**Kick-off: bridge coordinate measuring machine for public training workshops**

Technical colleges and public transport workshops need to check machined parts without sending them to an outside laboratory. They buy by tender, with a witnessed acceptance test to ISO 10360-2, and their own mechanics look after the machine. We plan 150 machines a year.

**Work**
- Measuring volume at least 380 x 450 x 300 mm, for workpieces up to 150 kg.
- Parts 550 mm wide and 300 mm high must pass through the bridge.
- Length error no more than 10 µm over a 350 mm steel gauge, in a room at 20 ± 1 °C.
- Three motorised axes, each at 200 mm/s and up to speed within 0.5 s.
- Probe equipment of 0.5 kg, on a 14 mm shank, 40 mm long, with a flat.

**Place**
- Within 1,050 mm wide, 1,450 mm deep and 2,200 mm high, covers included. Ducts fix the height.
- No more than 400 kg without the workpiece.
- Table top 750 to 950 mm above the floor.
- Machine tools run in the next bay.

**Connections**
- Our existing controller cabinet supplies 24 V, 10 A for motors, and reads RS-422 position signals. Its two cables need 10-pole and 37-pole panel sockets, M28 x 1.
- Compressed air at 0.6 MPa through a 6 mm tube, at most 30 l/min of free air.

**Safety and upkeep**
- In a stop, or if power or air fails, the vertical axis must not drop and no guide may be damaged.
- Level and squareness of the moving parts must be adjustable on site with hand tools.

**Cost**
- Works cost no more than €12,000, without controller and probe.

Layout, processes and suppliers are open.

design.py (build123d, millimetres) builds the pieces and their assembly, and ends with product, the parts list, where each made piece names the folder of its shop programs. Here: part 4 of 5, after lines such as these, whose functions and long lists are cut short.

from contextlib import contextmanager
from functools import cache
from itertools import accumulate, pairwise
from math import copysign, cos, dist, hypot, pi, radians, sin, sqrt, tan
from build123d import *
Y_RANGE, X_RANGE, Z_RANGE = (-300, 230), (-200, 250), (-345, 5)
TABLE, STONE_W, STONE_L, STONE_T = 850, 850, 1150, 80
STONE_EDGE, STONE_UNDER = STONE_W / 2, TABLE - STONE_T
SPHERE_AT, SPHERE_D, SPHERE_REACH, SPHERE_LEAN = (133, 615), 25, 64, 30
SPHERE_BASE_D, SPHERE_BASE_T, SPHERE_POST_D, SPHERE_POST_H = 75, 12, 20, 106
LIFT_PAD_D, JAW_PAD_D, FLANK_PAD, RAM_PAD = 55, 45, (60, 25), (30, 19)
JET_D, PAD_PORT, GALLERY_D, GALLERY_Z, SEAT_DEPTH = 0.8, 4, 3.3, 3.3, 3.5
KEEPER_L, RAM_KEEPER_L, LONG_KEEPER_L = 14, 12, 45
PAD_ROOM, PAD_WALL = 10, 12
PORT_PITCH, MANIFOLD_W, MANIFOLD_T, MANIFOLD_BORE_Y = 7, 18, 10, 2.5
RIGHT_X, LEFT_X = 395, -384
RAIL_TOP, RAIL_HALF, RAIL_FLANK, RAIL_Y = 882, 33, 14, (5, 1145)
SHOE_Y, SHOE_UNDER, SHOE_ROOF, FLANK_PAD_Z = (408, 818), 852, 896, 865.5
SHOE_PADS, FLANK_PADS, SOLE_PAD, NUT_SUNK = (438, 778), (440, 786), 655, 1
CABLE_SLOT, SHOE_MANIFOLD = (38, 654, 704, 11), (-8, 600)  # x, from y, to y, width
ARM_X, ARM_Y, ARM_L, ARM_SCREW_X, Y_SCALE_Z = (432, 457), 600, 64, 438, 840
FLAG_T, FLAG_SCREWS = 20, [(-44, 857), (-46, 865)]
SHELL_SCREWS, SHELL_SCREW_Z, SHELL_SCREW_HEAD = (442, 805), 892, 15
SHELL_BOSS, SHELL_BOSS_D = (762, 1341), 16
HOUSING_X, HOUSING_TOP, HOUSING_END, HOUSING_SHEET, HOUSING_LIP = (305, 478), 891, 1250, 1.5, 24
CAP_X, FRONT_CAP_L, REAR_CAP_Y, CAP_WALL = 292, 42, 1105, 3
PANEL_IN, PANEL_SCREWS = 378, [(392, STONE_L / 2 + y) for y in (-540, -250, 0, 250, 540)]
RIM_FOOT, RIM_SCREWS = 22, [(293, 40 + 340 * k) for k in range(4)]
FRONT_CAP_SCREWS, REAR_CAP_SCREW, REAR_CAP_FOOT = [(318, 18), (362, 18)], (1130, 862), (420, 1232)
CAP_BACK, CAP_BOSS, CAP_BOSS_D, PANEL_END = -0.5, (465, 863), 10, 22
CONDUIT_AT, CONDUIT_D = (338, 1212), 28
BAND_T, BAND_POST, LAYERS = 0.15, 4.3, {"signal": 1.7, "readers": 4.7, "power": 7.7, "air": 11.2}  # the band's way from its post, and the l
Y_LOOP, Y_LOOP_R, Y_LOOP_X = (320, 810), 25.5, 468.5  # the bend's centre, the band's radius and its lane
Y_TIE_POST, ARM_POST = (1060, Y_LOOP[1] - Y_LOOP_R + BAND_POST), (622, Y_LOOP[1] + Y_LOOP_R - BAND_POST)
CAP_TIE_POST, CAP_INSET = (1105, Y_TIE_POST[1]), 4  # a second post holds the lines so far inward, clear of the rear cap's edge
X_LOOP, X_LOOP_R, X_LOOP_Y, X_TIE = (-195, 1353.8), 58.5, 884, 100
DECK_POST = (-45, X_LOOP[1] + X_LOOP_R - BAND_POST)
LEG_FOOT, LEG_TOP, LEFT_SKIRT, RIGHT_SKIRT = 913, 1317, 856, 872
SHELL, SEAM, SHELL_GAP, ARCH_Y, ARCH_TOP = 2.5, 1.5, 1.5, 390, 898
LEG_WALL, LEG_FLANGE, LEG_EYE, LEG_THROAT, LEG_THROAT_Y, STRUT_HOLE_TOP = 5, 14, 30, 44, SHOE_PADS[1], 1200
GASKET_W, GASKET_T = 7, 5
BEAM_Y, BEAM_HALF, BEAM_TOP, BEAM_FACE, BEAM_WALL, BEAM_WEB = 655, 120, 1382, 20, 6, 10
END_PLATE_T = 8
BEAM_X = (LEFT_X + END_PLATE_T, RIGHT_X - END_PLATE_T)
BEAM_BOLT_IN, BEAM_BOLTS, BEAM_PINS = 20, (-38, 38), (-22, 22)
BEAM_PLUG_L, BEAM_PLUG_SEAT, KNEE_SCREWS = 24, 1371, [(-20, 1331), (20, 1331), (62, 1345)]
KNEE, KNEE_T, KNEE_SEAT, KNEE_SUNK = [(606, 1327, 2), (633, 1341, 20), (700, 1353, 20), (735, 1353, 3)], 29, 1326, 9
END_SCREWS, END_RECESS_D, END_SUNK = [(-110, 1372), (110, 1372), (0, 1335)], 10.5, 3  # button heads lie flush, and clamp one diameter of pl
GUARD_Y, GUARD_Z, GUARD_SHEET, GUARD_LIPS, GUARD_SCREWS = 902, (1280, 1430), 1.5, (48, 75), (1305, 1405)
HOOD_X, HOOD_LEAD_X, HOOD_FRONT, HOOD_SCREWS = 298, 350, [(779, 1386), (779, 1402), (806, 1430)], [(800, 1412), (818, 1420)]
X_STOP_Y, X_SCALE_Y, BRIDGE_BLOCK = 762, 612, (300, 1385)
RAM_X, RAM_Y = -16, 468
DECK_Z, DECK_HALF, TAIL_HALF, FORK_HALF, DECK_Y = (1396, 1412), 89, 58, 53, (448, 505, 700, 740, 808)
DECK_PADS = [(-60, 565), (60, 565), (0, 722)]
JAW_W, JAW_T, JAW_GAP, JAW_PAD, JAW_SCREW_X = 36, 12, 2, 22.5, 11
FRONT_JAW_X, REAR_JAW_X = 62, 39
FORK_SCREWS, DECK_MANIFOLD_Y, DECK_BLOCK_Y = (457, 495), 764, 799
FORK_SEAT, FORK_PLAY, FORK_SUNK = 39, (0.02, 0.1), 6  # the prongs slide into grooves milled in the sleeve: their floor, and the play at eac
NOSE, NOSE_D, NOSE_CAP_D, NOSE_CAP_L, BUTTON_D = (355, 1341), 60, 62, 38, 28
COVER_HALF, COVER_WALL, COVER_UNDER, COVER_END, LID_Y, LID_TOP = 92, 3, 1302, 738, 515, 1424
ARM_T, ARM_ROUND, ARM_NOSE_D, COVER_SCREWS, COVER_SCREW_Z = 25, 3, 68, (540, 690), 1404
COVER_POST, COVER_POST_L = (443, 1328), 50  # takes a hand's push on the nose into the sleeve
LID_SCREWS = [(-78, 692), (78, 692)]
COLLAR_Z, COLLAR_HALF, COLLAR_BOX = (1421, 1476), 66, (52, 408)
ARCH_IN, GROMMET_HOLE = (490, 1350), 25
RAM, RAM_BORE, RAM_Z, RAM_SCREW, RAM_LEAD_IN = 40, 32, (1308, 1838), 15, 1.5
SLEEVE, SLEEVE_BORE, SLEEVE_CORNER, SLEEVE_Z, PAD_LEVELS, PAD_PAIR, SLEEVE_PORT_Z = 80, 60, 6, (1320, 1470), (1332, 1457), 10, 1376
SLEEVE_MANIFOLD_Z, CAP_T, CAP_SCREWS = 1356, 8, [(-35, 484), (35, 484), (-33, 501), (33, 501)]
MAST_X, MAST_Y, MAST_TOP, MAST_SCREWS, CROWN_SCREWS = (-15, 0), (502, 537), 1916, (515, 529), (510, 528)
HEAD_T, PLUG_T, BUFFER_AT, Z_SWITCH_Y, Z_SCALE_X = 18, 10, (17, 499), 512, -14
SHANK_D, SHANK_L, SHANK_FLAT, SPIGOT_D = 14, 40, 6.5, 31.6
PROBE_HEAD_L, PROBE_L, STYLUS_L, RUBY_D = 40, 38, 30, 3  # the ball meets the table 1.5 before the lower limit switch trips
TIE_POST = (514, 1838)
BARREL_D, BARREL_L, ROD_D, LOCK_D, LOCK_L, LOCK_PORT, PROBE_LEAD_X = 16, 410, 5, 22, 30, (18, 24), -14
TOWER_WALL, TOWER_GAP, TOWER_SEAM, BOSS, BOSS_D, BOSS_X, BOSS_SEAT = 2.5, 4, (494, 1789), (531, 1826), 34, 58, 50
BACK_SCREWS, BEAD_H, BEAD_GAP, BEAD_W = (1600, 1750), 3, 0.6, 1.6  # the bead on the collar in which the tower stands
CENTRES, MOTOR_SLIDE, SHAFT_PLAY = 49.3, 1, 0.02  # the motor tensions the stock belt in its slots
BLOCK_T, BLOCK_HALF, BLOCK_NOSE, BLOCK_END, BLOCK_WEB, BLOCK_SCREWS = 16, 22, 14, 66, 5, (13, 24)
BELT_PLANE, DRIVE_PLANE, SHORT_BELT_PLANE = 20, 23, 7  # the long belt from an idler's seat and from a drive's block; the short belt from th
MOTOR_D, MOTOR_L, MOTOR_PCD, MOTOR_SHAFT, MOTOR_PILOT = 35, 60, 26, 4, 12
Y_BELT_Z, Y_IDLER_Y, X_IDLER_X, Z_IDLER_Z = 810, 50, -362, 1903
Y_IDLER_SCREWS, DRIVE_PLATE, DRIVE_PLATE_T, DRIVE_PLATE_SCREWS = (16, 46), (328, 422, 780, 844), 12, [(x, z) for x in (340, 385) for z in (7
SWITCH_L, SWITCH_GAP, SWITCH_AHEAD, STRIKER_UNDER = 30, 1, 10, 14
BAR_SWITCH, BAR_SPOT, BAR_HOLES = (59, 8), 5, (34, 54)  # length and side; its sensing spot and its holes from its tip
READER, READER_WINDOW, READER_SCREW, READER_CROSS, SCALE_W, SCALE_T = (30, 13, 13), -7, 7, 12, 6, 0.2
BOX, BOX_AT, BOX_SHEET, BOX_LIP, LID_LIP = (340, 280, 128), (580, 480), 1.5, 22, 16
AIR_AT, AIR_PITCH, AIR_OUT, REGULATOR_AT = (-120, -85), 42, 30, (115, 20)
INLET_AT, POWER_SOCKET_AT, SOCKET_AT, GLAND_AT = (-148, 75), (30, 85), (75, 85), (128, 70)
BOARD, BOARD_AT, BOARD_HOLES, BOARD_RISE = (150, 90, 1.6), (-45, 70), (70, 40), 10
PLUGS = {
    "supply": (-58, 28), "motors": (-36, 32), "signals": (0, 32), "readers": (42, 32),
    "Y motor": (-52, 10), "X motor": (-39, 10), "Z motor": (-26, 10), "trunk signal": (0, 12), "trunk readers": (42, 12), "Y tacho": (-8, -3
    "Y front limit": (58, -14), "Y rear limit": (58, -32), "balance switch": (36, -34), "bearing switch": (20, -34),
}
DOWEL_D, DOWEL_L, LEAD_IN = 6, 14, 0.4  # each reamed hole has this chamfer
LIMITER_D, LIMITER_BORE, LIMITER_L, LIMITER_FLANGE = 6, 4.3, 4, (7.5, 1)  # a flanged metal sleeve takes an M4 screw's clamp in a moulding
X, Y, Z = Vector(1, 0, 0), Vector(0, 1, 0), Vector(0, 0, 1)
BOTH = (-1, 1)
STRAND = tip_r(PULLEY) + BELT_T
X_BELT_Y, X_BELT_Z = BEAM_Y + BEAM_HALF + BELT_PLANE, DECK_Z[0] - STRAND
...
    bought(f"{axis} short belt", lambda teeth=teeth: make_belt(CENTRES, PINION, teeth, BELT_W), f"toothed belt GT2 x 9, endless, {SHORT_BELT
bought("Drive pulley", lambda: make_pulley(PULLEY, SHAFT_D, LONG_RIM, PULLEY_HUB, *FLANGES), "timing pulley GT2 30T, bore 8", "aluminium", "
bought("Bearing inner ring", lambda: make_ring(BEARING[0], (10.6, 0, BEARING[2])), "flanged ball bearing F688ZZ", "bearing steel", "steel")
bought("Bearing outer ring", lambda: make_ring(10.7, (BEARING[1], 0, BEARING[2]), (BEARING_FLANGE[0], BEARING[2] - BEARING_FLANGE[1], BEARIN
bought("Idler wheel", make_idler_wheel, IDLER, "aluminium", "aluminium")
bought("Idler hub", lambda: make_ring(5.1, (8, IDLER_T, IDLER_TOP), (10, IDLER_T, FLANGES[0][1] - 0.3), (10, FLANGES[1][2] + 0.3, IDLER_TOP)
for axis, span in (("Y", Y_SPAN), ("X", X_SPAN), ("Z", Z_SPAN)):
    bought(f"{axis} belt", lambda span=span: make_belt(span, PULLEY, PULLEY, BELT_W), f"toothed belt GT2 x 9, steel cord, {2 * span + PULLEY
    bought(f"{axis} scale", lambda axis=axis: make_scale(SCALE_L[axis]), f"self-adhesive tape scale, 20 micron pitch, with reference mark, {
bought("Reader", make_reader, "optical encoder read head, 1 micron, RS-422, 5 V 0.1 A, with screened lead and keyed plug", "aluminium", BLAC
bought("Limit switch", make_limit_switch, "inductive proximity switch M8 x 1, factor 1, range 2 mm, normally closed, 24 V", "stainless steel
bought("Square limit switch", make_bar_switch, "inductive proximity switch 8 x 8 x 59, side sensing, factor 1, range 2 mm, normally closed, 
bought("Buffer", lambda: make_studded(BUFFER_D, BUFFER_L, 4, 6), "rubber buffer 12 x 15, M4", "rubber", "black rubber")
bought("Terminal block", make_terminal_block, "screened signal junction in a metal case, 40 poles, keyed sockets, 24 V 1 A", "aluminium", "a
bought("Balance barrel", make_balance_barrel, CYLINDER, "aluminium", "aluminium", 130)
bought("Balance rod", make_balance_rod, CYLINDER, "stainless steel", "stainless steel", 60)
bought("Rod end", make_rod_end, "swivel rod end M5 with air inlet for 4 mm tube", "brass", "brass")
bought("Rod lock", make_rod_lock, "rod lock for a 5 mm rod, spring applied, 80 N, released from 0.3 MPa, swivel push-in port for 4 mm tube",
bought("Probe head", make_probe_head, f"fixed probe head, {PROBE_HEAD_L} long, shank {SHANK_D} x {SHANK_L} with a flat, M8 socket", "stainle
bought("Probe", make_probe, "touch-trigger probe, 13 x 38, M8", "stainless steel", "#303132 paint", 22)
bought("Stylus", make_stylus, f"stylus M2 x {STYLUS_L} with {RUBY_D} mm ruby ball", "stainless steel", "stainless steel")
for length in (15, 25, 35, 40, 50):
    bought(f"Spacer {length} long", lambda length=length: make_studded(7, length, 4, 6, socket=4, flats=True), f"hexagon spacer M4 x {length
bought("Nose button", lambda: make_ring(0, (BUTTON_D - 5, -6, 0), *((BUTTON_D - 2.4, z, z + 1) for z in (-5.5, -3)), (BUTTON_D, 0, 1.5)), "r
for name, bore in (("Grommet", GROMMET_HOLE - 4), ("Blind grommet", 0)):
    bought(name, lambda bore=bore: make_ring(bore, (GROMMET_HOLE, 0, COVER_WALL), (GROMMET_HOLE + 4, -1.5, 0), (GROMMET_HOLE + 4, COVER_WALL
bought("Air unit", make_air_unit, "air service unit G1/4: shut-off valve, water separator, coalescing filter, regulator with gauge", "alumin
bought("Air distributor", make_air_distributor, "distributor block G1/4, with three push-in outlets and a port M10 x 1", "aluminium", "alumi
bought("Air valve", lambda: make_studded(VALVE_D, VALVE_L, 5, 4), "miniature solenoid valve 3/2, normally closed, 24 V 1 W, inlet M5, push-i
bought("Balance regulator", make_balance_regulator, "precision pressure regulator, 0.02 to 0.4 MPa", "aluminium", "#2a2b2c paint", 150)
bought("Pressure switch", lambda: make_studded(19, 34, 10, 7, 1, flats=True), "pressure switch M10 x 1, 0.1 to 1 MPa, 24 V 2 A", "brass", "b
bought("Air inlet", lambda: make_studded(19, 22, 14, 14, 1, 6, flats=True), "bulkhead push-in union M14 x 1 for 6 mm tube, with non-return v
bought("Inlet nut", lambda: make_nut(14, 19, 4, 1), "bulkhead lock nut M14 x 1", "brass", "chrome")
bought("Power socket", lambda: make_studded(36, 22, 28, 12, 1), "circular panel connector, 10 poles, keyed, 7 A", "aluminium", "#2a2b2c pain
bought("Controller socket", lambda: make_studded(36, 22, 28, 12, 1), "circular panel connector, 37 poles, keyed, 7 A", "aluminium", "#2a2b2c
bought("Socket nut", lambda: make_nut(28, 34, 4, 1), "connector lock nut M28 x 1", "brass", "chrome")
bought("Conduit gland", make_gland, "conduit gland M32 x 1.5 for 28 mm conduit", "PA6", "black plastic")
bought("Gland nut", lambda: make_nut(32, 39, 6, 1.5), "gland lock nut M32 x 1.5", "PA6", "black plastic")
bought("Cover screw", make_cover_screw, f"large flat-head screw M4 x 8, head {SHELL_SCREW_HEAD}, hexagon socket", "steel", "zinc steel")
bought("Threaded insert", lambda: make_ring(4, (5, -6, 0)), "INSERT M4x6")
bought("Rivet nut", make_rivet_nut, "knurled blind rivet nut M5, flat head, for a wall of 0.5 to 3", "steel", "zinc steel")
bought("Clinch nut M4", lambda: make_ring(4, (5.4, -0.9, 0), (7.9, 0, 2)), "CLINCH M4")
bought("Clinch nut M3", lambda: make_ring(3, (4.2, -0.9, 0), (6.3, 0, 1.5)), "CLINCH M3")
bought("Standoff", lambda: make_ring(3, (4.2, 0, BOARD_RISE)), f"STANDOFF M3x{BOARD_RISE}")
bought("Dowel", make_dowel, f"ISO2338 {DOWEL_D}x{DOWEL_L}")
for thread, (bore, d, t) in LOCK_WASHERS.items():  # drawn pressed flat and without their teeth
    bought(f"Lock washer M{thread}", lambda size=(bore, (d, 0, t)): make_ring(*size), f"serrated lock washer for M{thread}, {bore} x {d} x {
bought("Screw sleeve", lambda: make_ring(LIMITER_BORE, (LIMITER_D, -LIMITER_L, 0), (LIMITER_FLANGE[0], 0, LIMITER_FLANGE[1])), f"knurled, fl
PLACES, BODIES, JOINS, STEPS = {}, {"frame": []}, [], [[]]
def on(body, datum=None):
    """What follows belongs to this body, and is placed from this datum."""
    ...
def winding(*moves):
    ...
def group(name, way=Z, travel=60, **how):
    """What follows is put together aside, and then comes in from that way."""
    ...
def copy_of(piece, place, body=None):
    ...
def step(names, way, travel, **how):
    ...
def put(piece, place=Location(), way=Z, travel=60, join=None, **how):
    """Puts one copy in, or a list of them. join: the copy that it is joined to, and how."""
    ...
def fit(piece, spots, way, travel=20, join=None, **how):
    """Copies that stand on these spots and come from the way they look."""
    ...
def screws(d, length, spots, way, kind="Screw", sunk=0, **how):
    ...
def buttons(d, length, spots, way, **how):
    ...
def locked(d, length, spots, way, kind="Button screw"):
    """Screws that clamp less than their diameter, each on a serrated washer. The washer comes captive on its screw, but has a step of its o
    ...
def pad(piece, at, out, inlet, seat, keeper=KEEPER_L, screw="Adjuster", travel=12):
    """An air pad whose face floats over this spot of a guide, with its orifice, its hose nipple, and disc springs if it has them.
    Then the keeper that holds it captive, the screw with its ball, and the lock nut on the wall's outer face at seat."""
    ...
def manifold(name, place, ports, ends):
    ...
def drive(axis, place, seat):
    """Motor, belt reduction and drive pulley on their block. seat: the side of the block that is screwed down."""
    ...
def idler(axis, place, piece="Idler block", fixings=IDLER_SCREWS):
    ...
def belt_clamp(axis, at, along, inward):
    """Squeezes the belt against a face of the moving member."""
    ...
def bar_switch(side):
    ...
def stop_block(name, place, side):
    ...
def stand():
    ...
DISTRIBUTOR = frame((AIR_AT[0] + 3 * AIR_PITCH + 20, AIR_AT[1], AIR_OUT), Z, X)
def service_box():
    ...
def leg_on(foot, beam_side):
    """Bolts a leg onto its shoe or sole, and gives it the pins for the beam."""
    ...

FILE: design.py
def right_leg():
    """The fixed flank pads are on the outer side, where their screws overhang the stone's edge and set the bridge square; the sprung ones are set on the bench."""
    with on("bridge", Pos(RIGHT_X, 0, 0)), group("right leg", Z, 10):
        shoe = put("Guide shoe")
        manifold("shoe manifold", SHOE_MANIFOLD_PLACE, 7, ("Port plug", "Push-in fitting"))
        for y, flank_y, inlet in zip(SHOE_PADS, FLANK_PADS, (Y, -Y)):
            pad("Lift pad", (0, y, RAIL_TOP), Z, inlet, (0, y, LEG_FOOT - NUT_SUNK), travel=50)
            for s, piece in zip(BOTH, ("Sprung flank pad", "Flank pad")):
                at, out = flank_spot(s, flank_y), flank_way(s)
                pad(piece, at, out, inlet, at + out * (PAD_ROOM + PAD_WALL))
        leg = leg_on(shoe, -1)
        with on("bridge", Pos(-RIGHT_X, 0, 0)):
            with group("belt arm", -Z, 20):
                put("Belt arm")
                put("Reader", frame((STONE_EDGE + 1, ARM_Y, Y_SCALE_Z), Y, X), -X, 20)
                screws(3, 20, [(ARM_X[1] - 3.5, ARM_Y + s * READER_SCREW, Y_SCALE_Z) for s in BOTH], X)
                fit("Spacer 15 long", [(ARM_X[1], *ARM_POST)], X, 10)
            screws(4, 35, [(ARM_SCREW_X, y, Y_BELT_Z + STRAND + 5.5) for y in ARM_SCREWS], -Z)
    return shoe, leg


def bridge():
    """The portal is joined on a fixture, one leg at a time, and is then slid onto the rail from the front."""
    beam_bolts = lambda x: screws(8, 70, [(x, BEAM_Y + y, BEAM_PLUG_SEAT) for y in BEAM_BOLTS], Z, sunk=BEAM_TOP - BEAM_PLUG_SEAT)
    with on("bridge"):
        with group("portal", -Y, 900):
            shoe, right = right_leg()
            with group("beam", Z, 20):
                beam = put("Beam")
                for x, way in zip(BEAM_SEATS, (-X, X)):
                    put("Beam plug", [frame((x, BEAM_Y, 0), X * s, Z) for s in BOTH], way, BEAM_PLUG_L + 10, (beam, "glue"))
            beam_bolts(BEAM_SEATS[1])
            with on("bridge", Pos(LEFT_X, 0, 0)), group("left leg", -Z, 20):
                sole = put("Left sole")
                pad("Lift pad", (0, SOLE_PAD, TABLE), Z, Y, (0, SOLE_PAD, LEG_FOOT - NUT_SUNK), LONG_KEEPER_L, "Long adjuster")
                left = leg_on(sole, 1)
            beam_bolts(BEAM_SEATS[0])
        put("X scale", Pos(RAM_X - READER_WINDOW + X_RANGE[0] - 10, X_SCALE_Y, BEAM_TOP), join=(beam, "glue"))
        for piece, x, face, way in (("End plate", LEFT_X, LEFT_X + END_SUNK, -X), ("Drive end plate", BEAM_X[1], RIGHT_X - END_SUNK, X)):
            put(piece, Pos(x, 0, 0), way, 20)
            buttons(5, 16, [(face, BEAM_Y + y, z) for y, z in END_SCREWS], way)
        put("Knee", Pos(RIGHT_X, 0, 0), X, 40)
        screws(8, 25, [(RIGHT_X + BEAM_BOLT_IN, BEAM_Y + y, KNEE_SEAT) for y in BEAM_BOLTS], Z, sunk=KNEE[-1][1] - KNEE_SEAT)
        screws(8, 45, [(RIGHT_X + KNEE_T - KNEE_SUNK, BEAM_Y + y, z) for y, z in KNEE_SCREWS], X, sunk=KNEE_SUNK)
        drive("X", X_DRIVE, 1)
    return dict(shoe=shoe, sole=sole, left=left, right=right, flags=[])


def carriage():
    with on("carriage", Pos(RAM_X, 0, 0)):
        with group("carriage", Z, 150):
            with group("sleeve", Z, 10):
                put("Ram sleeve")
                for way, off, z in RAM_PADS:
                    pad("Ram pad" if way.X + way.Y > 0 else "Sprung ram pad", ram_spot(way, off, z, RAM / 2), way, ram_inlet(z), ram_spot(way, off, z, SLEEVE / 2), RAM_KEEPER_L)
                manifold("ram manifold", SLEEVE_MANIFOLD_PLACE, 10, ("Air valve", "Push-in fitting"))
            deck = put("Deck", way=Y, travel=80)
            for s in BOTH:
                screws(5, 16, [(s * (FORK_HALF - FORK_SUNK), y, DECK_MID) for y in FORK_SCREWS], X * s)
            for x, y in DECK_PADS:  # the one under the Z motor is the datum; the other two level the carriage
                pad("Lift pad", (x, y, BEAM_TOP), Z, Y if x else -Y, (x, y, DECK_Z[1]))
            put("Reader", frame((0, X_SCALE_Y, DECK_Z[0] - READER[2]), -X, Z), -Z, 20)
            screws(3, 16, [(s * READER_SCREW, X_SCALE_Y, DECK_Z[1] - 4) for s in BOTH], Z)
            manifold("deck manifold", DECK_MANIFOLD_PLACE, 7, ("Push-in fitting", "Push-in fitting"))
            put("Terminal block", Pos(0, DECK_BLOCK_Y, DECK_Z[1]), travel=20)
            buttons(3, 8, [(s * BLOCK_SCREW, DECK_BLOCK_Y, DECK_Z[1] + 3) for s in BOTH], Z)
            fit("Spacer 50 long", [(DECK_POST[0], DECK_Y[-1], DECK_POST[1])], Y, 10)  # these two take the end of the rolling loop
            fit("Spacer 35 long", [(DECK_POST[0], DECK_Y[-1] + 50, DECK_POST[1])], Y, 10)
            drive("Z", Z_DRIVE, -1)
        for k, place in enumerate(JAW_PLACES):
            with on("carriage", place):
                with group(f"jaw {k + 1}", -Z, 100):
                    jaw = put("Jaw")
                    put("Dowel", Pos(0, JAW_MID, DECK_Z[0] - DOWEL_L / 2), travel=10, join=(jaw, "press"))
                    pad("Sprung jaw pad" if k > 1 else "Jaw pad", JAW_SPOT, JAW_WAY, X * (-1 if k in (0, 3) else 1), JAW_SPOT + JAW_WAY * (PAD_ROOM + PAD_WALL))
                screws(6, 20, [(s * JAW_SCREW_X, JAW_MID, DECK_Z[1] - JAW_SUNK) for s in BOTH], Z)
        with group("mast", Z, 40):
            put("Mast foot")
            put("Mast")
            locked(5, 12, [(MAST_MID, y, SLEEVE_Z[1] + 4) for y in MAST_SCREWS], -Z, "Screw")
            low = fit("Buffer", [(*BUFFER_AT, CAP_TOP)], Z)[0]
            put("Limit switch", [facing((Z_SWITCH_X, Z_SWITCH_Y, z), X) for z in Z_SWITCHES], -X, 20)
            fit("Switch nut", [(MAST_X[0], Z_SWITCH_Y, z) for z in Z_SWITCHES], -X)
            fit("Spacer 25 long", [(MAST_X[0], *TIE_POST)], -X, 10)  # the lines that climb the mast are tied to it
        with group("Z reader", -X, 40):
            put("Reader bracket")
            put("Reader", Z_READER, X, 20)
            buttons(3, 16, z_reader_screws(1), X)
        screws(4, 16, [(*at, CAP_TOP) for at in CAP_SCREWS if at != BRACKET_SCREW], Z)
        screws(4, 20, [(*BRACKET_SCREW, CAP_TOP + BRACKET_FOOT)], Z)
        with on("ram"):
            with group("ram", Z, 620):
                ram = put("Ram")
                put("Z scale", frame((Z_SCALE_X, RAM_Y + RAM / 2, RAM_Z[1] - 1), -Z, Y), Y, join=(ram, "glue"))
                with group("ram head", Z, BARREL_L + 20):
                    head = put("Ram head")
                    step([copy_of("Balance barrel", Pos(0, RAM_Y, RAM_Z[1])), copy_of("Balance rod", Pos(0, RAM_Y, RAM_Z[1]), "carriage")], -Z, 80)
                screws(4, 20, [(*at, HEAD_TOP - 6) for at in RAM_SCREWS], Z)
                put("Rod lock", Pos(0, RAM_Y, HEAD_TOP), travel=70)
                with on("carriage"):
                    put("Thin nut M5", Pos(0, RAM_Y, MAST_TOP - ROD_END_L - ROD_NUT_T), travel=12)  # locks the rod end
                    put("Rod end", Pos(0, RAM_Y, MAST_TOP - ROD_END_L), travel=12)
        with group("crown", Z, 60):
            put("Mast crown")
            fit("Spacer 40 long", [(*BUFFER_AT, MAST_TOP)], -Z)
            high = fit("Buffer", [(*BUFFER_AT, MAST_TOP - 40)], -Z)[0]
        screws(5, 16, [(MAST_MID, y, MAST_TOP + CAP_T) for y in CROWN_SCREWS], Z)
        screws(5, 14, [(0, RAM_Y, MAST_TOP + CAP_T)], Z)
        idler("Z", Z_IDLER)
        with on("ram"):
            belt_clamp("Z", (BELT_PLANE, HEAD_REACH, HEAD_MID), Z, Y)
            under = RAM_Z[0] - PLUG_T
            put("Probe mount", way=-Z, travel=SHANK_L)
            screws(4, 14, [(*at, under + 4) for at in RAM_SCREWS], -Z, sunk=4)
            put("Probe head", Pos(0, RAM_Y, under), -Z, SHANK_L + 10)
            screws(5, 12, [(0, RAM_Y - SHANK_FLAT - 12, under + PLUG_T / 2)], -Y, "Set screw")
            put("Probe", Pos(0, RAM_Y, under - PROBE_HEAD_L), -Z, 20)
            stylus = put("Stylus", Pos(0, RAM_Y, under - PROBE_HEAD_L - PROBE_L), -Z, 10)
    return dict(deck=deck, head=head, z_buffers=(low, high), stylus=stylus)


def covers(parts):
    with on("bridge"):
        with group("drive hood", Z, 60):
            hood = put("Drive hood")
            fit("Threaded insert", [(BEAM_X[1], *at) for at in HOOD_SCREWS], X, 8, (hood, "press"))  # melted in
        buttons(4, 12, [(RIGHT_X, *at) for at in HOOD_SCREWS], X)
        with group("guard", Y, 100):
            guard = put("Beam guard")
            fit("Clinch nut M3", [(BRIDGE_BLOCK[0] + s * BLOCK_SCREW, GUARD_Y, BRIDGE_BLOCK[1]) for s in BOTH], Y, 5, (guard, "press"))
            put("Terminal block", frame((BRIDGE_BLOCK[0], GUARD_Y - GUARD_SHEET, BRIDGE_BLOCK[1]), X, -Y), -Y, 20)
            buttons(3, 8, [(BRIDGE_BLOCK[0] + s * BLOCK_SCREW, GUARD_Y - GUARD_SHEET - 3, BRIDGE_BLOCK[1]) for s in BOTH], -Y)
        locked(4, 8, [(x, GUARD_Y, z) for x in (LEFT_X + END_PLATE_T / 2, RIGHT_X - END_PLATE_T / 2) for z in GUARD_SCREWS], Y)
    for name, x, out, foot, leg in (("Right", RIGHT_X, 1, parts["shoe"], parts["right"]), ("Left", LEFT_X, -1, parts["sole"], parts["left"])):
        with on("bridge", Pos(x, 0, 0)):
            for kind, s in (("outer", out), ("inner", -out)):
                mid = (LEG_FOOT + LEG_TOP) / 2
                lying = frame((s * leg_half(mid, SHELL + SHELL_GAP - GASKET_T / 2), 0, mid), Y, side_way(s) * s) * Pos(0, -mid, 0)
                with group(f"{name} {kind} shell", X * s, 70):
                    shell = put(f"{name} {kind} shell")
                    gasket = put(f"{kind.title()} gasket", lying, X * s, 10, (shell, "glue"))
                    if kind == "outer":
                        put("Shell boss", frame((0, *SHELL_BOSS), Z, X * s), X * -s, 20, (shell, "glue"))
                if kind == "outer":
                    fit("Cover screw", [(s * leg_half(SHELL_SCREW_Z), y, SHELL_SCREW_Z) for y in SHELL_SCREWS], side_way(s), 10)
                    buttons(4, 16, [(-s * END_PLATE_T, *SHELL_BOSS)], X * -s, **winding(X * -s * 70, Z * -120))
                else:  # an inner shell has no screws: it is stuck on with tape, at its foot and round its gasket, and peels off
                    JOINS.extend([[shell, foot, "glue"], [gasket, leg, "glue"]])
    with on("bridge", Pos(RIGHT_X, 0, 0)):
        for y, way in ((SHOE_Y[0] - FLAG_T, -Y), (SHOE_Y[1], Y)):
            parts["flags"].append(put("Flag", Pos(0, y, 0), way, 40))
            screws(3, 25, [(x, y + FLAG_T * (way == Y), z) for x, z in FLAG_SCREWS], way)
    with on("carriage", Pos(RAM_X, 0, 0)):
        for s in BOTH:
            fit(f"Spacer {COVER_POST_L} long", [(s * (CHEEK_X - COVER_POST_L), *COVER_POST)], X * s, 10)
        with group("carriage cover", -Y, 420):
            cheeks = [put("Cheek", Pos(-COVER_HALF, 0, 0))]
            between = [put(piece, way=X, travel=20, join=(cheeks[0], "glue")) for piece in ("Dome", "Cover floor")]
            cheeks.append(put("Cheek", Pos(CHEEK_X, 0, 0), X, 20))
            JOINS.extend([cheeks[1], other, "glue"] for other in between)
        for s, piece in zip(BOTH, ("Blind grommet", "Grommet")):
            fit(piece, [(s * CHEEK_X, *ARCH_IN)], X * s, 8)
        with group("nose tube", -Y, 80):
            tube = put("Nose tube", facing((0, *NOSE), X))
            for s in BOTH:
                fit("Nose plug", [(s * CHEEK_X, *NOSE)], X * s, 15, (tube, "glue"))
        for s, piece in zip(BOTH, ("Left side arm", "Right side arm")):
            out = COVER_HALF + ARM_T
            locked(4, 10, [(s * COVER_HALF, y, COVER_SCREW_Z) for y in COVER_SCREWS] + [(s * COVER_HALF, *COVER_POST)], X * s)
            put(piece, way=X * s, travel=20)
            cap = fit("Nose cap", [(s * out, *NOSE)], X * s)[0]
            screws(4, 45, [(s * (out + 8), *NOSE)], X * s)
            fit("Nose button", [(s * (out + NOSE_CAP_L), *NOSE)], X * s, 12, (cap, "press"))
        seat = DECK_Z[1] + LIMITER_L
        with group("collar", Z, 540):
            collar = put("Collar")
            fit("Screw sleeve", [(*at, seat) for at in LID_SCREWS], Z, 20, (collar, "press"))
        screws(4, 12, [(*at, seat + LIMITER_FLANGE[1]) for at in LID_SCREWS], Z, sunk=LID_TOP - seat)
        fit("Spacer 50 long", [(MAST_X[1], *BOSS)], X, 10)
        fit("Spacer 35 long", [(MAST_X[0], *BOSS)], -X, 10)
        over = Z * (BEAD_H + 1)
        with group("ram cover back", **winding(over, Y * 90)):
            back = put("Ram cover back")
            fit("Screw sleeve", [(MAST_MID, BACK_SEAT, z) for z in BACK_SCREWS], Y, 25, (back, "press"))
        screws(4, 12, [(MAST_MID, BACK_SEAT + LIMITER_FLANGE[1], z) for z in BACK_SCREWS], Y, sunk=12)
        with group("left ram cover", **winding(over, X * -70)):
            half = put("Left ram cover")
            put("Tower gasket", Plane.YZ.location, X, 10, (half, "glue"))
        put("Right ram cover", **winding(over, X * 70))
        for s in BOTH:
            buttons(4, 10, [(s * (BOSS_X - 5), *BOSS)], X * s)
    put("Inner rim", way=-X)
    locked(4, 10, [(*at, TABLE + HOUSING_SHEET) for at in RIM_SCREWS], Z)
    low = STONE_UNDER - HOUSING_SHEET
    with group("outer panel", X, 200):
        panel = put("Outer panel")
        put("Loop guide", way=-X, travel=30, join=(panel, "weld"))  # spot welds
        with group("front cap", -Y, 40):
            cap = put("Front cap")
            fit("Threaded insert", [(CAP_BOSS[0], CAP_BACK, CAP_BOSS[1])], Y, 8, (cap, "press"))  # melted in
        locked(4, 8, [(CAP_BOSS[0], CAP_BACK + HOUSING_SHEET, CAP_BOSS[1])], Y)
    locked(6, 12, [(*at, low) for at in PANEL_SCREWS], -Z)
    buttons(4, 12, [(*at, STONE_UNDER - CAP_WALL) for at in FRONT_CAP_SCREWS], -Z)
    with group("rear cap", Y, 180):
        cap = put("Rear cap")
        put("Clinch nut M4", facing((*REAR_CAP_FOOT, STONE_UNDER + HOUSING_SHEET), Z), join=(cap, "press"), **winding(Z * 10, Y * -150))
        put("Clinch nut M4", facing((HOUSING_X[1] - 2 * HOUSING_SHEET, *REAR_CAP_SCREW), -X), join=(cap, "press"), **winding(X * -10, Y * -50))
        fit("Conduit gland", [(*CONDUIT_AT, STONE_UNDER)], -Z)
        put("Gland nut", Pos(*CONDUIT_AT, STONE_UNDER + HOUSING_SHEET), **winding(Z * 20, Y * -150))
    locked(4, 8, [(*REAR_CAP_FOOT, low)], -Z)
    locked(4, 8, [(HOUSING_X[1], *REAR_CAP_SCREW)], X)
    with on("frame", Pos(*SPHERE_AT, TABLE)):
        put("Sphere base")
        with on("frame", Pos(0, 0, SPHERE_BASE_T)):
            put("Sphere post", travel=30)
            fit("Reference sphere", [STEM_SEAT], STEM_WAY, 12)


def lay_out():
    stand()
    service_box()
    parts = bridge()
    parts |= carriage()
    idler("Y", Y_IDLER, "Long idler block", Y_IDLER_SCREWS)
    parts["y_buffers"] = [stop_block(f"Y stop {k + 1}", place, -BOTH[k]) for k, place in enumerate(Y_STOP_PLACES)]
    with on("bridge"):
        belt_clamp("Y", (Y_BELT_X, ARM_Y, Y_BELT_Z + STRAND), Y, -Z)
        idler("X", X_IDLER)
        parts["x_buffers"] = [stop_block(f"X stop {k + 1}", place, -BOTH[k]) for k, place in enumerate(X_STOP_PLACES)]
    with on("carriage"):
        belt_clamp("X", (RAM_X, X_BELT_Y, DECK_Z[0]), X, -Z)
    covers(parts)
    return parts

def copies(piece):
    shape = Part(SHAPES[piece]().wrapped)
    return [place * shape for place in PLACES[piece]]


def listed(piece):
    """A piece's entry, with its threads unless it is a standard part."""
    shape, entry = SHAPES[piece](), PIECES[piece]
    threads = [{"male": male, "d": h["d"], "pitch": h["pitch"], "from": list(h["at"]), "to": list(h["at"] + h["way"] * h["depth"])} for male, found in ((False, shape.holes), (True, shape.studs)) for h in found if h["pitch"]]
    return entry | {"threads": threads} if threads and not entry.get("bought", "").startswith("ISO") else entry


# Flat cables and the loops' bands are drawn with their thickness. Each lead ends in a keyed plug; plugs and ties are left out

CABLES, WIRE, AIR = [], "#4a4c50 plastic", "#2f6fb8 plastic"
ON_BOX, ON_SHOE, ON_SOLE = ("frame", BOX_PLACE), ("bridge", Pos(RIGHT_X, 0, 0)), ("bridge", Pos(LEFT_X, 0, 0))
ON_FRAME, ON_BRIDGE, ON_CARRIAGE, ON_RAM = ("frame", Location()), ("bridge", Location()), ("carriage", Pos(RAM_X, 0, 0)), ("ram", Pos(RAM_X, 0, 0))


def run(where, *corners):
    """Corners (x, y, z) or (x, y, z, bend radius) on a body, from a datum."""
    return [(where[0], spot(where[1], *tuple(c)[:3]), sum(tuple(c)[3:])) for c in corners]


def cable(d, finish, corners):
    ways = [(b[1] - a[1]).normalized() for a, b in pairwise(corners)]
    through = [(*corners[0][:2], ways[0])]
    for (body, at, radius), u, v in zip(corners[1:], ways, ways[1:]):
        reach = (radius or 3 * d) * tan(radians(u.get_angle(v)) / 2)
        through += [(body, at - u * reach, u), (body, at + v * reach, v)]
    through.append((*corners[-1][:2], ways[-1]))
    through = [a for a, b in pairwise(through) if (a[1] - b[1]).length > 0.5] + through[-1:]
    CABLES.append({"d": d, "finish": finish, "through": [[body, [round(v, 1) for v in at], [round(v, 3) + 0.0 for v in way]] for body, at, way in through]})


CONDUIT_LOW, CONDUIT_BENDS, CONDUIT_LINES = 215, (280, 90), 11


def conduit(k=None):
    """From the service box up to the rear cap: the conduit's middle, or the k-th of the lines in it."""
    start, end = spot(BOX_PLACE, GLAND_AT[0], FLOOR, GLAND_AT[1]), Vector(*CONDUIT_AT, STONE_UNDER)
    along = Vector(end.X - start.X, end.Y - start.Y, 0).normalized()
    u, v = (0, 0) if k is None else (9 * cos(2 * pi * k / CONDUIT_LINES), 9 * sin(2 * pi * k / CONDUIT_LINES))
    a, b = start + along.cross(Z) * u - along * v, end + along.cross(Z) * u + along * v
    ends = (a.Z - 9, b.Z - 9) if k is None else (a.Z + 85, b.Z + 30 + 2 * k)
    return run(ON_FRAME, (a.X, a.Y, ends[0]), (a.X, a.Y, CONDUIT_LOW - v, CONDUIT_BENDS[1] + v), (b.X, b.Y, CONDUIT_LOW - v, CONDUIT_BENDS[0] + v), (b.X, b.Y, ends[1]))


def past_y_wheel(k):
    """The k-th line, out of the conduit and along the rear cap's back wall, behind the Y drive."""
    lead = conduit(k)
    return lead + run(ON_FRAME, (RIGHT_X, lead[-1][1].Y + 22, lead[-1][1].Z))


def plug(name, high=70, pin=0):
    x, y = BOARD_AT[0] + PLUGS[name][0] + pin, BOARD_AT[1] + PLUGS[name][1]
    return run(ON_BOX, (x, y, BOARD_RISE + BOARD[2]), (x, y, high))


def outlet(k, up):
    x, y, z = spot(DISTRIBUTOR, 0, -21, OUTLETS[k])
    return run(ON_BOX, (x, y, z), (x, y + up, z))


def regulator_port(side, down):
    x, y, z = REGULATOR_AT[0] + side * 9, REGULATOR_AT[1] - 26, BOX_SHEET + 18
    return run(ON_BOX, (x, y, z), (x, y - down, z))


def y_loop(out, x):
    """Round the rolling loop beside the stone, so far outside its band."""
    (y, z), r = Y_LOOP, Y_LOOP_R + out
    return run(ON_FRAME, (x, y - r, z - r, r), (x, y - r, z + r, r))


def trough(k, layer, off, y):
    """Through the conduit, round the loop in that layer and so far off its middle, and over the fence and the Y belt to the shoe's slot."""
    start, x, r = past_y_wheel(k), Y_LOOP_X + off, Y_LOOP_R + LAYERS[layer]
    _, behind, z = start[-1][1]
    low, high = Y_LOOP[1] - r, Y_LOOP[1] + r
    past_cap = run(ON_FRAME, (x - CAP_INSET, behind, z), (x - CAP_INSET, CAP_TIE_POST[0] + 5, low), (x - CAP_INSET, CAP_TIE_POST[0] - 5, low, 40), (x, Y_TIE_POST[0] + 8, low, 40))
    return start + past_cap + y_loop(LAYERS[layer], x) + run(ON_BRIDGE, (x, y, high), (RIGHT_X + CABLE_SLOT[0], y, high))


GUARD_IN, GUARD_FLOOR, GUARD_LEVEL = GUARD_Y - 8, GUARD_Z[0] + 4.5, 1335
DECK_LEVEL, GAP_LEVEL = DECK_Z[1] + MANIFOLD_T / 2, (BEAM_TOP + DECK_Z[0]) / 2


def up_leg(y, lane, row=13):
    """From the slot up the leg's hollow, and out of its throat under the beam's end."""
    at = LEG_THROAT_Y + lane
    return run(ON_SHOE, (CABLE_SLOT[0], y, LEG_FOOT + 18), (-row, at, LEG_FOOT + 90), (-row, at, GUARD_LEVEL))


def to_bridge_block(x, lane):
    return run(ON_BRIDGE, (x, LEG_THROAT_Y + lane, GUARD_LEVEL), (x, GUARD_IN, GUARD_LEVEL), (x, GUARD_IN, BRIDGE_BLOCK[1] - 7))


def guard_loop(out, y, start, end):
    """From this x on the bridge round the rolling loop in the guard, so far outside its band, to that x on the carriage."""
    (x, z), r = X_LOOP, X_LOOP_R + out
    return run(ON_BRIDGE, (start, y, z - r), (x - r, y, z - r, r), (x - r, y, z + r, r)) + run(ON_CARRIAGE, (end, y, z + r))


def under_lid(start, lane, end):
    """From the carriage's terminal block over the manifold, and forward under the lid and the Z motor."""
    high, low = DECK_Z[1] + 13.6, DECK_Z[1] + 2.2
    return run(ON_CARRIAGE, (start, DECK_BLOCK_Y - 2, high), (lane, DECK_MANIFOLD_Y - 12, high), (lane, COVER_END - 2, low), (lane, end, low))


def hanging_loop(x0, y0, x, y, end):
    """Up beside the mast to its tie post, then down and up again to the ram's head, with slack for the ram's whole stroke."""
    r, top, low = 12, TIE_POST[1] + 45, HEAD_TOP + Z_RANGE[0] / 2 - 12
    return run(ON_CARRIAGE, (x0, y0, top), (x, y + 2 * r, top), (x, y + 2 * r, low, r), (x, y, low, r)) + run(ON_RAM, (x, y, end))


def nipple(place, k, ports):
    x, y, z = manifold_ports(ports)[k]
    return spot(place, x, y + 2, z)


def switch_end(places, k):
    return spot(places[k] * bar_switch(-BOTH[k]), BAR_SWITCH[0], 0, 0)


def box_lines():
    (x, z), (air_x, air_y) = INLET_AT, AIR_AT
    cable(6, AIR, run(ON_BOX, (x, FLOOR + 14, z), (x, air_y + 40, z), (x, air_y + 40, 115), (air_x, air_y, 115), (air_x, air_y, AIR_OUT + 36)))
    cable(4, AIR, outlet(2, 20) + regulator_port(-1, 20)[::-1])
    for (x, z), lines in ((POWER_SOCKET_AT, (("supply", 4), ("motors", 7))), (SOCKET_AT, (("signals", 7), ("readers", 8)))):
        for s, (name, d) in zip(BOTH, lines):
            cable(d, WIRE, run(ON_BOX, (x + 5 * s, FLOOR + 12, z + 4), (x + 5 * s, -40, z + 4)) + plug(name, z + 4)[::-1])
    x, y, z = spot(DISTRIBUTOR, 47, 0, 40)
    for s in BOTH:
        core, high = 1.25 * s, 1.5 * s  # the balance switch's plug has a pitch of 2.5, the bearing switch's of 2
        cable(1.6, WIRE, run(ON_BOX, (x - 4 + core, y, z), (x - 4 + core, y, z + 22 + high)) + plug("bearing switch", z + 22 + high, s)[::-1])
        cable(1.6, WIRE, run(ON_BOX, (REGULATOR_AT[0] + core, REGULATOR_AT[1], BOX_SHEET + 70), (REGULATOR_AT[0] + core, REGULATOR_AT[1], 100 + high)) + plug("balance switch", 100 + high, core)[::-1])


def guideway_lines():
    cable(CONDUIT_D, "black plastic", conduit())
    x, y, z = spot(Y_DRIVE, CENTRES, 0, -BLOCK_WEB - MOTOR_L)
    for name, d, lead, off, back in (("Y motor", 4, conduit(9), -4, 22), ("Y tacho", 3, conduit(10), 4, 25)):  # screened, so they bend on five diameters
        cable(d, WIRE, plug(name) + lead[:3] + run(ON_FRAME, (*tuple(lead[3][1])[:2], z - 60 + 3 * off, 5 * d), (x - back, y, z + off, 5 * d), (x, y, z + off)))
    x, y, z = switch_end(Y_STOP_PLACES, 1)
    lead = conduit(7)
    cable(3, WIRE, plug("Y rear limit") + lead[:3] + run(ON_FRAME, (*tuple(lead[3][1])[:2], z), (x, STONE_L - 10, z), (x, y, z)))
    x, y, z = switch_end(Y_STOP_PLACES, 0)
    lead, lane, low = past_y_wheel(8), STONE_EDGE + 16, STONE_UNDER + 6
    cable(3, WIRE, plug("Y front limit") + lead + run(ON_FRAME, (lane, *tuple(lead[-1][1])[1:]), (lane, lead[-1][1].Y, low), (lane, 0, low), (lane, 0, z), (x, 0, z), (x, y, z)))


def bridge_lines():
    block_x, block_z = BRIDGE_BLOCK
    cable(BAND_T, "spring steel", run(ON_FRAME, (Y_LOOP_X, Y_TIE_POST[0], Y_LOOP[1] - Y_LOOP_R)) + y_loop(0, Y_LOOP_X) + run(ON_BRIDGE, (Y_LOOP_X, ARM_POST[0], Y_LOOP[1] + Y_LOOP_R)))
    cable(BAND_T, "spring steel", guard_loop(0, X_LOOP_Y, X_TIE, DECK_POST[0]))
    fitting = spot(SHOE_MANIFOLD_PLACE, manifold_half(7) + 12, MANIFOLD_BORE_Y, MANIFOLD_T / 2)
    cable(4, AIR, outlet(0, 35) + trough(0, "air", -4.2, 668) + run(ON_SHOE, (CABLE_SLOT[0], 668, fitting.Z), (fitting.X, 668, fitting.Z), fitting))
    for k, (layer, y, lane) in enumerate((("readers", 691, -10), ("signal", 695, -6))):
        cable(3, WIRE, plug(f"trunk {layer}") + trough(5 + k, layer, 0, y) + up_leg(y, lane) + to_bridge_block(block_x + 6 * k, lane))
        start, end = block_x - 15 + 7 * k, -14 + 7 * k
        cable(3, WIRE, run(ON_BRIDGE, (start, GUARD_IN - 2, block_z - 7)) + guard_loop(LAYERS[layer], X_LOOP_Y, start, end) + run(ON_CARRIAGE, (end, DECK_BLOCK_Y + 7, DECK_LEVEL)))
    # The armatures' cables pass both junctions by, and end in the motors' own plugs
    x, y, z = spot(X_DRIVE, CENTRES, 0, -BLOCK_WEB - MOTOR_L)
    cable(3, WIRE, plug("X motor") + trough(3, "power", -3.7, 683) + up_leg(683, -14) + run(ON_BRIDGE, (block_x + 24, LEG_THROAT_Y - 14, GUARD_LEVEL), (block_x + 24, GUARD_IN, GUARD_LEVEL - 4), (x, GUARD_IN, z - 5), (x, y, z - 5)))
    cable(3, WIRE, run(ON_BRIDGE, (x, y, z + 5), (x, GUARD_IN, z + 5), (block_x + 17, GUARD_IN, z + 5), (block_x + 17, GUARD_IN, block_z - 7)))
    x, y, z = spot(Z_DRIVE, CENTRES, 0, 7 - BLOCK_WEB - MOTOR_L)
    lead = plug("Z motor") + trough(4, "power", 3.7, 687) + up_leg(687, -8, 17) + run(ON_BRIDGE, (block_x - 24, LEG_THROAT_Y - 8, GUARD_LEVEL - 4), (block_x - 24, X_LOOP_Y, GUARD_LEVEL - 4))
    lead += guard_loop(LAYERS["power"], X_LOOP_Y, block_x - 24, 10) + run(ON_CARRIAGE, (10, DECK_BLOCK_Y + 16, DECK_Z[1] + 13.6))
    cable(3, WIRE, lead + under_lid(10, -21, 650) + run(ON_CARRIAGE, (x + 14, y + 32, DECK_LEVEL - 1), (x + 14, y + 15.2, z - 8.8)))
    air = []
    for k, (source, y, lane, onto) in enumerate(((outlet(1, 28), 673, 0, -60), (regulator_port(1, 16), 678, 6, -68))):
        turn, run_y = block_x + 20 - 6 * k, X_LOOP_Y + 2.1 - 4.2 * k
        across = run(ON_BRIDGE, (turn, LEG_THROAT_Y + lane, GUARD_LEVEL), (turn, GUARD_Y - 70, GUARD_LEVEL - 8), (turn - 90, run_y - 16, GUARD_FLOOR + 2))
        air.append(source + trough(1 + k, "air", 4.2 * k, y) + up_leg(y, lane) + across + guard_loop(LAYERS["air"], run_y, turn - 140, onto) + run(ON_CARRIAGE, (onto, DECK_Y[-1], DECK_LEVEL)))
    x, y, z = spot(DECK_MANIFOLD_PLACE, manifold_half(7) + 12, MANIFOLD_BORE_Y, MANIFOLD_T / 2)
    cable(4, AIR, air[0] + run(ON_CARRIAGE, (-60, y, z), (x, y, z)))
    low, top = DECK_Z[1] + 2.2, MAST_TOP - ROD_END_L / 2
    cable(4, AIR, air[1] + run(ON_CARRIAGE, (-68, COVER_END + 8, DECK_LEVEL), (-36, 690, low), (-36, 521, low), (-36, 521, top), (-36, RAM_Y, top), (-12, RAM_Y, top)))
    x, y = STONE_EDGE + 4, CABLE_SLOT[2] - 5
    cable(3, WIRE, run(ON_BRIDGE, (x, ARM_Y + READER[0] / 2, Y_SCALE_Z), (x, y - 40, Y_SCALE_Z), (RIGHT_X + CABLE_SLOT[0], y, Y_SCALE_Z)) + up_leg(y, 12) + to_bridge_block(block_x + 11, 12))
    for k, (side, high) in enumerate(zip(BOTH, (GUARD_Z[1] - 5, block_z + 20))):
        x, y, z = switch_end(X_STOP_PLACES, k)
        turn, over = HOOD_LEAD_X if k else x - 20, HOOD_FRONT[1][1]
        cable(3, WIRE, run(ON_BRIDGE, (x, y, z), (turn, y, z), (turn, y + 16, over), (turn, GUARD_Y - 60, over), (turn, GUARD_Y - 4, high), (block_x + 8 * side, GUARD_Y - 4, high), (block_x + 8 * side, GUARD_Y - 4, block_z + 7)))


def shoe_tubes():
    port = [nipple(SHOE_MANIFOLD_PLACE, k, 7) for k in range(7)]
    z, low, edge, mouth = port[0].Z, RAIL_TOP + GALLERY_Z + 1, CABLE_SLOT[0] - 1, FLANK_PAD[0] / 2 + 2
    for y, flank_y, way, cross, lift, near, far in ((SHOE_PADS[0], FLANK_PADS[0], 1, 535, port[0], port[1], port[2]), (SHOE_PADS[1], FLANK_PADS[1], -1, 705, port[6], port[4], port[3])):
        cable(3, AIR, run(ON_SHOE, lift, (13, lift.Y, z), (13, y + 75 * way, z), (0, y + 50 * way, low - 1), (0, y + (LIFT_PAD_D / 2 + 2) * way, low - 1)))
        for side, start in ((1, [near, (edge, near.Y, z)]), (-1, [far, (22, far.Y, z), (22, cross, low), (-edge, cross, low)])):
            x, _, level = flank_spot(side, y) + flank_way(side) * GALLERY_Z
            cable(3, AIR, run(ON_SHOE, *start, (side * (edge + 1), start[-1][1], level), (x, start[-1][1] - 25 * way, level), (x, flank_y + mouth * way, level)))
    y, lane, floor = CABLE_SLOT[1] + 7, GUARD_Y - 42, TABLE + GALLERY_Z
    across = [(RIGHT_X - 60, LEG_THROAT_Y + 3, GUARD_LEVEL - 6), (RIGHT_X - 60, lane, GUARD_LEVEL - 6), (200, lane, GUARD_FLOOR), (-250, lane, GUARD_FLOOR), (LEFT_X + 50, lane, GUARD_LEVEL), (LEFT_X + 50, LEG_THROAT_Y, GUARD_LEVEL)]
    down = [(14, LEG_THROAT_Y, GUARD_LEVEL), (14, LEG_THROAT_Y, LEG_FOOT + 90), (CABLE_SLOT[0], 690, LEG_FOOT + 18), (CABLE_SLOT[0], 690, RAIL_TOP), (20, 725, floor + 12), (0, 725, floor), (0, SOLE_PAD + LIFT_PAD_D / 2 + 2, floor)]
    cable(3, AIR, run(ON_SHOE, port[5], (30, port[5].Y, z), (CABLE_SLOT[0] - 2, y, z)) + up_leg(y, 3, 18)[:2] + run(ON_SHOE, (-18, LEG_THROAT_Y + 3, GUARD_LEVEL - 6)) + run(ON_BRIDGE, *across) + run(ON_SOLE, *down))


def deck_tubes():
    port = lambda n: nipple(DECK_MANIFOLD_PLACE, 3 - n, 7)
    dive = lambda n, x, y, to: [port(n), (port(n).X, COVER_END + 6, DECK_LEVEL), (x, 695, DECK_LEVEL + 1), (x, y, DECK_LEVEL + 1), (x, y, to)]
    top, mouth = BEAM_TOP + GALLERY_Z, LIFT_PAD_D / 2 + 2
    _, y, z = JAW_SPOT + JAW_WAY * GALLERY_Z
    cable(3, AIR, run(ON_CARRIAGE, *dive(0, 30, 660, top), (0, 660, top), (0, DECK_PADS[2][1] - mouth, top)))
    for s in BOTH:
        x = s * DECK_PADS[1][0]
        cable(3, AIR, run(ON_CARRIAGE, *dive(3 * s, s * 66, 640, top), (x, 610, top), (x, DECK_PADS[1][1] + mouth, top)))
        for n, lane, way, jaw, x, via in ((2, 60, -1, FRONT_JAW_X, 28, (28, 625)), (1, 54, 1, REAR_JAW_X, 2.5, (30, 742))):
            past = BEAM_Y + way * (BEAM_HALF + 6)
            corners = [(s * via[0], via[1], GAP_LEVEL - 1), (s * x, past, GAP_LEVEL - 1), (s * x, past, BEAM_TOP - BEAM_FACE - 6), (s * x, BEAM_Y + way * y, z), (s * (jaw - JAW_PAD_D / 2 - 2), BEAM_Y + way * y, z)]
            cable(3, AIR, run(ON_CARRIAGE, *dive(n * s, s * lane, 660, GAP_LEVEL - 1), *corners))


def sleeve_tubes():
    """Each goes round the sleeve to the window in its pad's face. The pads in the order of the manifold's ports:"""
    low, high = PAD_LEVELS
    pads = [(-X, -PAD_PAIR, low), (-X, PAD_PAIR, low), (-X, 0, high), (Y, 0, low), (-Y, 0, low), (-Y, 0, high), (Y, 0, high), (X, 0, high), (X, -PAD_PAIR, low), (X, PAD_PAIR, low)]
    for k, (way, off, z) in enumerate(pads):
        start, side, rank, up = nipple(SLEEVE_MANIFOLD_PLACE, k, 10), copysign(1, k - 4.5), min(k, 9 - k), copysign(1, z - SLEEVE_PORT_Z)
        level, wide = SLEEVE_PORT_Z + 24 * (way == -Y) + 3.5 * (rank % 4), side * (SLEEVE / 2 + 10 + 3 * rank)
        window = lambda out: ram_spot(way, off / 2 - side * 2 * way.Y, SLEEVE_PORT_Z + 24 * (way == -Y) + 2 * up, out)
        corners = [start, (start.X, start.Y, level + 2)]
        if way != -Y:
            corners += [(wide, start.Y, level + 2)] + ([(wide, RAM_Y + SLEEVE / 2 + 7, window(0).Z), window(SLEEVE / 2 + 7)] if way == Y else [window(abs(wide))])
        cable(3, AIR, run(ON_CARRIAGE, *corners, window(RAM / 2 + GALLERY_Z + 0.5), ram_spot(way, off, z - up * (RAM_PAD[0] / 2 + 8), RAM / 2 + GALLERY_Z), ram_spot(way, off, z - up * (RAM_PAD[0] / 2 + 2), RAM / 2 + GALLERY_Z)))

def carriage_lines():
    fitting = spot(DECK_MANIFOLD_PLACE, -manifold_half(7) - 12, MANIFOLD_BORE_Y, MANIFOLD_T / 2)
    arch = [fitting + Vector(6, 0, 1), (96, fitting.Y, 1426, 36), (98, 650, 1458, 50), (132, 592, 1416, 50), (138, 508, 1380, 36), (COVER_HALF - 6, ARCH_IN[0] - 2, ARCH_IN[1] - 2)]
    cable(12, "black plastic", run(ON_CARRIAGE, *arch))
    x, y, z = spot(SLEEVE_MANIFOLD_PLACE, manifold_half(10) + 12, MANIFOLD_BORE_Y, MANIFOLD_T / 2)
    cable(4, AIR, run(ON_CARRIAGE, fitting, *arch[1:-1], (68, 477, 1339), (76, y, z), (x, y, z)))
    x, y, z = spot(Z_DRIVE, CENTRES, 0, 7 - BLOCK_WEB - MOTOR_L)
    cable(3, WIRE, under_lid(2, -25, 650) + run(ON_CARRIAGE, (x, y + 32, DECK_LEVEL - 1), (x, y + 14.3, z - 8.3)))
    cable(3, WIRE, under_lid(-2, -29, X_SCALE_Y) + run(ON_CARRIAGE, (-29, X_SCALE_Y, GAP_LEVEL + 1), (-READER[0] / 2, X_SCALE_Y, GAP_LEVEL + 1)))
    x, y, z = spot(Z_READER, READER[0] / 2, 0, READER[2] / 2)
    cable(3, WIRE, under_lid(-18, -50, y + 3) + run(ON_CARRIAGE, (-50, y + 3, z + 14), (x, y + 3, z + 14), (x, y + 3, z)))
    for k, z in enumerate(Z_SWITCHES):
        lane = -41 - 4 * k
        cable(3, WIRE, under_lid(-10 - 4 * k, lane, Z_SWITCH_Y) + run(ON_CARRIAGE, (lane, Z_SWITCH_Y, z), (Z_SWITCH_X - SWITCH_L, Z_SWITCH_Y, z)))
    foot = RAM_Z[0] - PLUG_T + SHANK_L
    cable(2.5, WIRE, under_lid(-6, -31.5, 521) + hanging_loop(-31.5, 521, -27, RAM_Y - 8, HEAD_TOP + 9) + run(ON_RAM, (PROBE_LEAD_X, RAM_Y, HEAD_TOP + 9), (PROBE_LEAD_X, RAM_Y, HEAD_TOP - 9), (PROBE_LEAD_X + 0.5, RAM_Y, foot + 50), (0, RAM_Y, foot + 15), (0, RAM_Y, foot)))
    x, y, z = spot(SLEEVE_MANIFOLD_PLACE, -manifold_half(10) - VALVE_L, MANIFOLD_BORE_Y, MANIFOLD_T / 2)
    beside = [(*(Vector(c[:3]) + Z * 3.5), *c[3:]) for c in arch[1:-1]]
    cable(2.5, WIRE, run(ON_CARRIAGE, (17, DECK_BLOCK_Y - 7, DECK_LEVEL + 3), (17, DECK_BLOCK_Y - 16, DECK_LEVEL + 3), (50, 780, DECK_LEVEL + 5), *beside, (74, 480, 1346), (82, 404, z), (x + 10, 404, z), (x + 10, y - VALVE_D / 2, z)))
    riser, port = (-44, 506), HEAD_TOP + LOCK_PORT[1]
    climb = [(x, y, z), (x - 13, y, z), (x - 13, 470, z + 4), (-58, 484, DECK_Z[0] - 4), (-58, 486, COLLAR_Z[0] + 6), (*riser, SLEEVE_Z[1] - 6)]
    cable(4, AIR, run(ON_CARRIAGE, *climb) + hanging_loop(*riser, -33, RAM_Y - 8, port) + run(ON_RAM, (-LOCK_PORT[0], RAM_Y - 1, port)))


def cables():
    for lines in (box_lines, guideway_lines, bridge_lines, shoe_tubes, deck_tubes, sleeve_tubes, carriage_lines):
        lines()
    return CABLES


if __name__ == "__main__":
    parts = lay_out()
    assembly = Compound(children=[
        *copies("Stand post"),  # Stand post
        *copies("Post plate"),  # Post plate
        *copies("Foot rail"),  # Foot rail
        *copies("Lower left diagonal"),  # Lower left diagonal
        *copies("Lower right diagonal"),  # Lower right diagonal
        *copies("Front rail"),  # Front rail
        *copies("Upper left diagonal"),  # Upper left diagonal
        *copies("Upper right diagonal"),  # Upper right diagonal
        *copies("Outrigger"),  # Outrigger
        *copies("Outrigger end"),  # Outrigger end
        *copies("Prop"),  # Prop
        *copies("Prop end"),  # Prop end
        *copies("Levelling foot"),  # Levelling foot
        *copies("Thin nut M16"),  # Thin nut M16
        *copies("Isolator"),  # Isolator
        *copies("Thin nut M12"),  # Thin nut M12
        *copies("Anti-tilt bolt"),  # Anti-tilt bolt
        *copies("Granite"),  # Granite
        *copies("Table insert"),  # Table insert
        *copies("Stone insert M6"),  # Stone insert M6
        *copies("Stone insert M4"),  # Stone insert M4
        *copies("Dowel"),  # Dowel
        *copies("Guide rail"),  # Guide rail
        *copies("Rail springs"),  # Rail springs
        *copies("Screw M8x80"),  # Screw M8x80
        *copies("Y scale"),  # Y scale
        *copies("Spacer 50 long"),  # Spacer 50 long
        *copies("Drive plate"),  # Drive plate
        *copies("Screw M6x25"),  # Screw M6x25
        *copies("Drive block"),  # Drive block
        *copies("Bearing outer ring"),  # Bearing outer ring
        *copies("Bearing inner ring"),  # Bearing inner ring
        *copies("Motor"),  # Motor
        *copies("Motor rotor"),  # Motor rotor
        *copies("Button screw M3x10"),  # Button screw M3x10
        *copies("Pinion"),  # Pinion
        *copies("Set screw M3x4"),  # Set screw M3x4
        *copies("Drive shaft"),  # Drive shaft
        *copies("Y belt wheel"),  # Y belt wheel
        *copies("Y short belt"),  # Y short belt
        *copies("Drive pulley"),  # Drive pulley
        *copies("Screw M5x55"),  # Screw M5x55
        *copies("Rivet nut"),  # Rivet nut
        *copies("Hanger"),  # Hanger
        *copies("Button screw M5x20"),  # Button screw M5x20
        *copies("Service box"),  # Service box
        *copies("Standoff"),  # Standoff
        *copies("Clinch nut M4"),  # Clinch nut M4
        *copies("Air inlet"),  # Air inlet
        *copies("Inlet nut"),  # Inlet nut
        *copies("Power socket"),  # Power socket
        *copies("Socket nut"),  # Socket nut
        *copies("Controller socket"),  # Controller socket
        *copies("Conduit gland"),  # Conduit gland
        *copies("Gland nut"),  # Gland nut
        *copies("Air unit"),  # Air unit
        *copies("Air distributor"),  # Air distributor
        *copies("Pressure switch"),  # Pressure switch
        *copies("Balance regulator"),  # Balance regulator
        *copies("Lock washer M4"),  # Lock washer M4
        *copies("Button screw M4x10"),  # Button screw M4x10
        *copies("Interface board"),  # Interface board
        *copies("Button screw M3x8"),  # Button screw M3x8
        *copies("Lock washer M5"),  # Lock washer M5
        *copies("Button screw M5x8"),  # Button screw M5x8
        *copies("Box lid"),  # Box lid
        *copies("Button screw M4x8"),  # Button screw M4x8
        *copies("Guide shoe"),  # Guide shoe
        *copies("Manifold"),  # Manifold
        *copies("Hose nipple"),  # Hose nipple
        *copies("Port plug"),  # Port plug
        *copies("Push-in fitting"),  # Push-in fitting
        *copies("Button screw M3x16"),  # Button screw M3x16
        *copies("Lift pad"),  # Lift pad
        *copies("Orifice"),  # Orifice
        *copies("Pad nipple"),  # Pad nipple
        *copies("Keeper 14 long"),  # Keeper 14 long
        *copies("Adjuster"),  # Adjuster
        *copies("Adjuster nut"),  # Adjuster nut
        *copies("Sprung flank pad"),  # Sprung flank pad
        *copies("Flank springs"),  # Flank springs
        *copies("Flank pad"),  # Flank pad
        *copies("Leg"),  # Leg
        *copies("Screw M8x30"),  # Screw M8x30
        *copies("Belt arm"),  # Belt arm
        *copies("Reader"),  # Reader
        *copies("Screw M3x20"),  # Screw M3x20
        *copies("Spacer 15 long"),  # Spacer 15 long
        *copies("Screw M4x35"),  # Screw M4x35
        *copies("Beam"),  # Beam
        *copies("Beam plug"),  # Beam plug
        *copies("Screw M8x70"),  # Screw M8x70
        *copies("Left sole"),  # Left sole
        *copies("Keeper 45 long"),  # Keeper 45 long
        *copies("Long adjuster"),  # Long adjuster
        *copies("X scale"),  # X scale
        *copies("End plate"),  # End plate
        *copies("Button screw M5x16"),  # Button screw M5x16
        *copies("Drive end plate"),  # Drive end plate
        *copies("Knee"),  # Knee
        *copies("Screw M8x25"),  # Screw M8x25
        *copies("Screw M8x45"),  # Screw M8x45
        *copies("X belt wheel"),  # X belt wheel
        *copies("X short belt"),  # X short belt
        *copies("Screw M5x50"),  # Screw M5x50
        *copies("Ram sleeve"),  # Ram sleeve
        *copies("Ram pad"),  # Ram pad
        *copies("Keeper 12 long"),  # Keeper 12 long
        *copies("Sprung ram pad"),  # Sprung ram pad
        *copies("Ram springs"),  # Ram springs
        *copies("Ram manifold"),  # Ram manifold
        *copies("Air valve"),  # Air valve
        *copies("Deck"),  # Deck
        *copies("Screw M5x16"),  # Screw M5x16
        *copies("Screw M3x16"),  # Screw M3x16
        *copies("Terminal block"),  # Terminal block
        *copies("Spacer 35 long"),  # Spacer 35 long
        *copies("Z belt wheel"),  # Z belt wheel
        *copies("Z short belt"),  # Z short belt
        *copies("Jaw"),  # Jaw
        *copies("Jaw pad"),  # Jaw pad
        *copies("Screw M6x20"),  # Screw M6x20
        *copies("Sprung jaw pad"),  # Sprung jaw pad
        *copies("Mast foot"),  # Mast foot
        *copies("Mast"),  # Mast
        *copies("Screw M5x12"),  # Screw M5x12
        *copies("Buffer"),  # Buffer
        *copies("Limit switch"),  # Limit switch
        *copies("Switch nut"),  # Switch nut
        *copies("Spacer 25 long"),  # Spacer 25 long
        *copies("Reader bracket"),  # Reader bracket
        *copies("Screw M4x16"),  # Screw M4x16
        *copies("Screw M4x20"),  # Screw M4x20
        *copies("Ram"),  # Ram
        *copies("Z scale"),  # Z scale
        *copies("Ram head"),  # Ram head
        *copies("Balance barrel"),  # Balance barrel
        *copies("Balance rod"),  # Balance rod
        *copies("Rod lock"),  # Rod lock
        *copies("Thin nut M5"),  # Thin nut M5
        *copies("Rod end"),  # Rod end
        *copies("Mast crown"),  # Mast crown
        *copies("Spacer 40 long"),  # Spacer 40 long
        *copies("Screw M5x14"),  # Screw M5x14
        *copies("Idler block"),  # Idler block
        *copies("Idler wheel"),  # Idler wheel
        *copies("Idler hub"),  # Idler hub
        *copies("Button screw M5x25"),  # Button screw M5x25
        *copies("Z belt"),  # Z belt
        *copies("Belt clamp"),  # Belt clamp
        *copies("Probe mount"),  # Probe mount
        *copies("Screw M4x14"),  # Screw M4x14
        *copies("Probe head"),  # Probe head
        *copies("Set screw M5x12"),  # Set screw M5x12
        *copies("Probe"),  # Probe
        *copies("Stylus"),  # Stylus
        *copies("Long idler block"),  # Long idler block
        *copies("Y belt"),  # Y belt
        *copies("Stop block"),  # Stop block
        *copies("Square limit switch"),  # Square limit switch
        *copies("Button screw M3x12"),  # Button screw M3x12
        *copies("Screw M4x40"),  # Screw M4x40
        *copies("X belt"),  # X belt
        *copies("Drive hood"),  # Drive hood
        *copies("Threaded insert"),  # Threaded insert
        *copies("Button screw M4x12"),  # Button screw M4x12
        *copies("Beam guard"),  # Beam guard
        *copies("Clinch nut M3"),  # Clinch nut M3
        *copies("Right outer shell"),  # Right outer shell
        *copies("Outer gasket"),  # Outer gasket
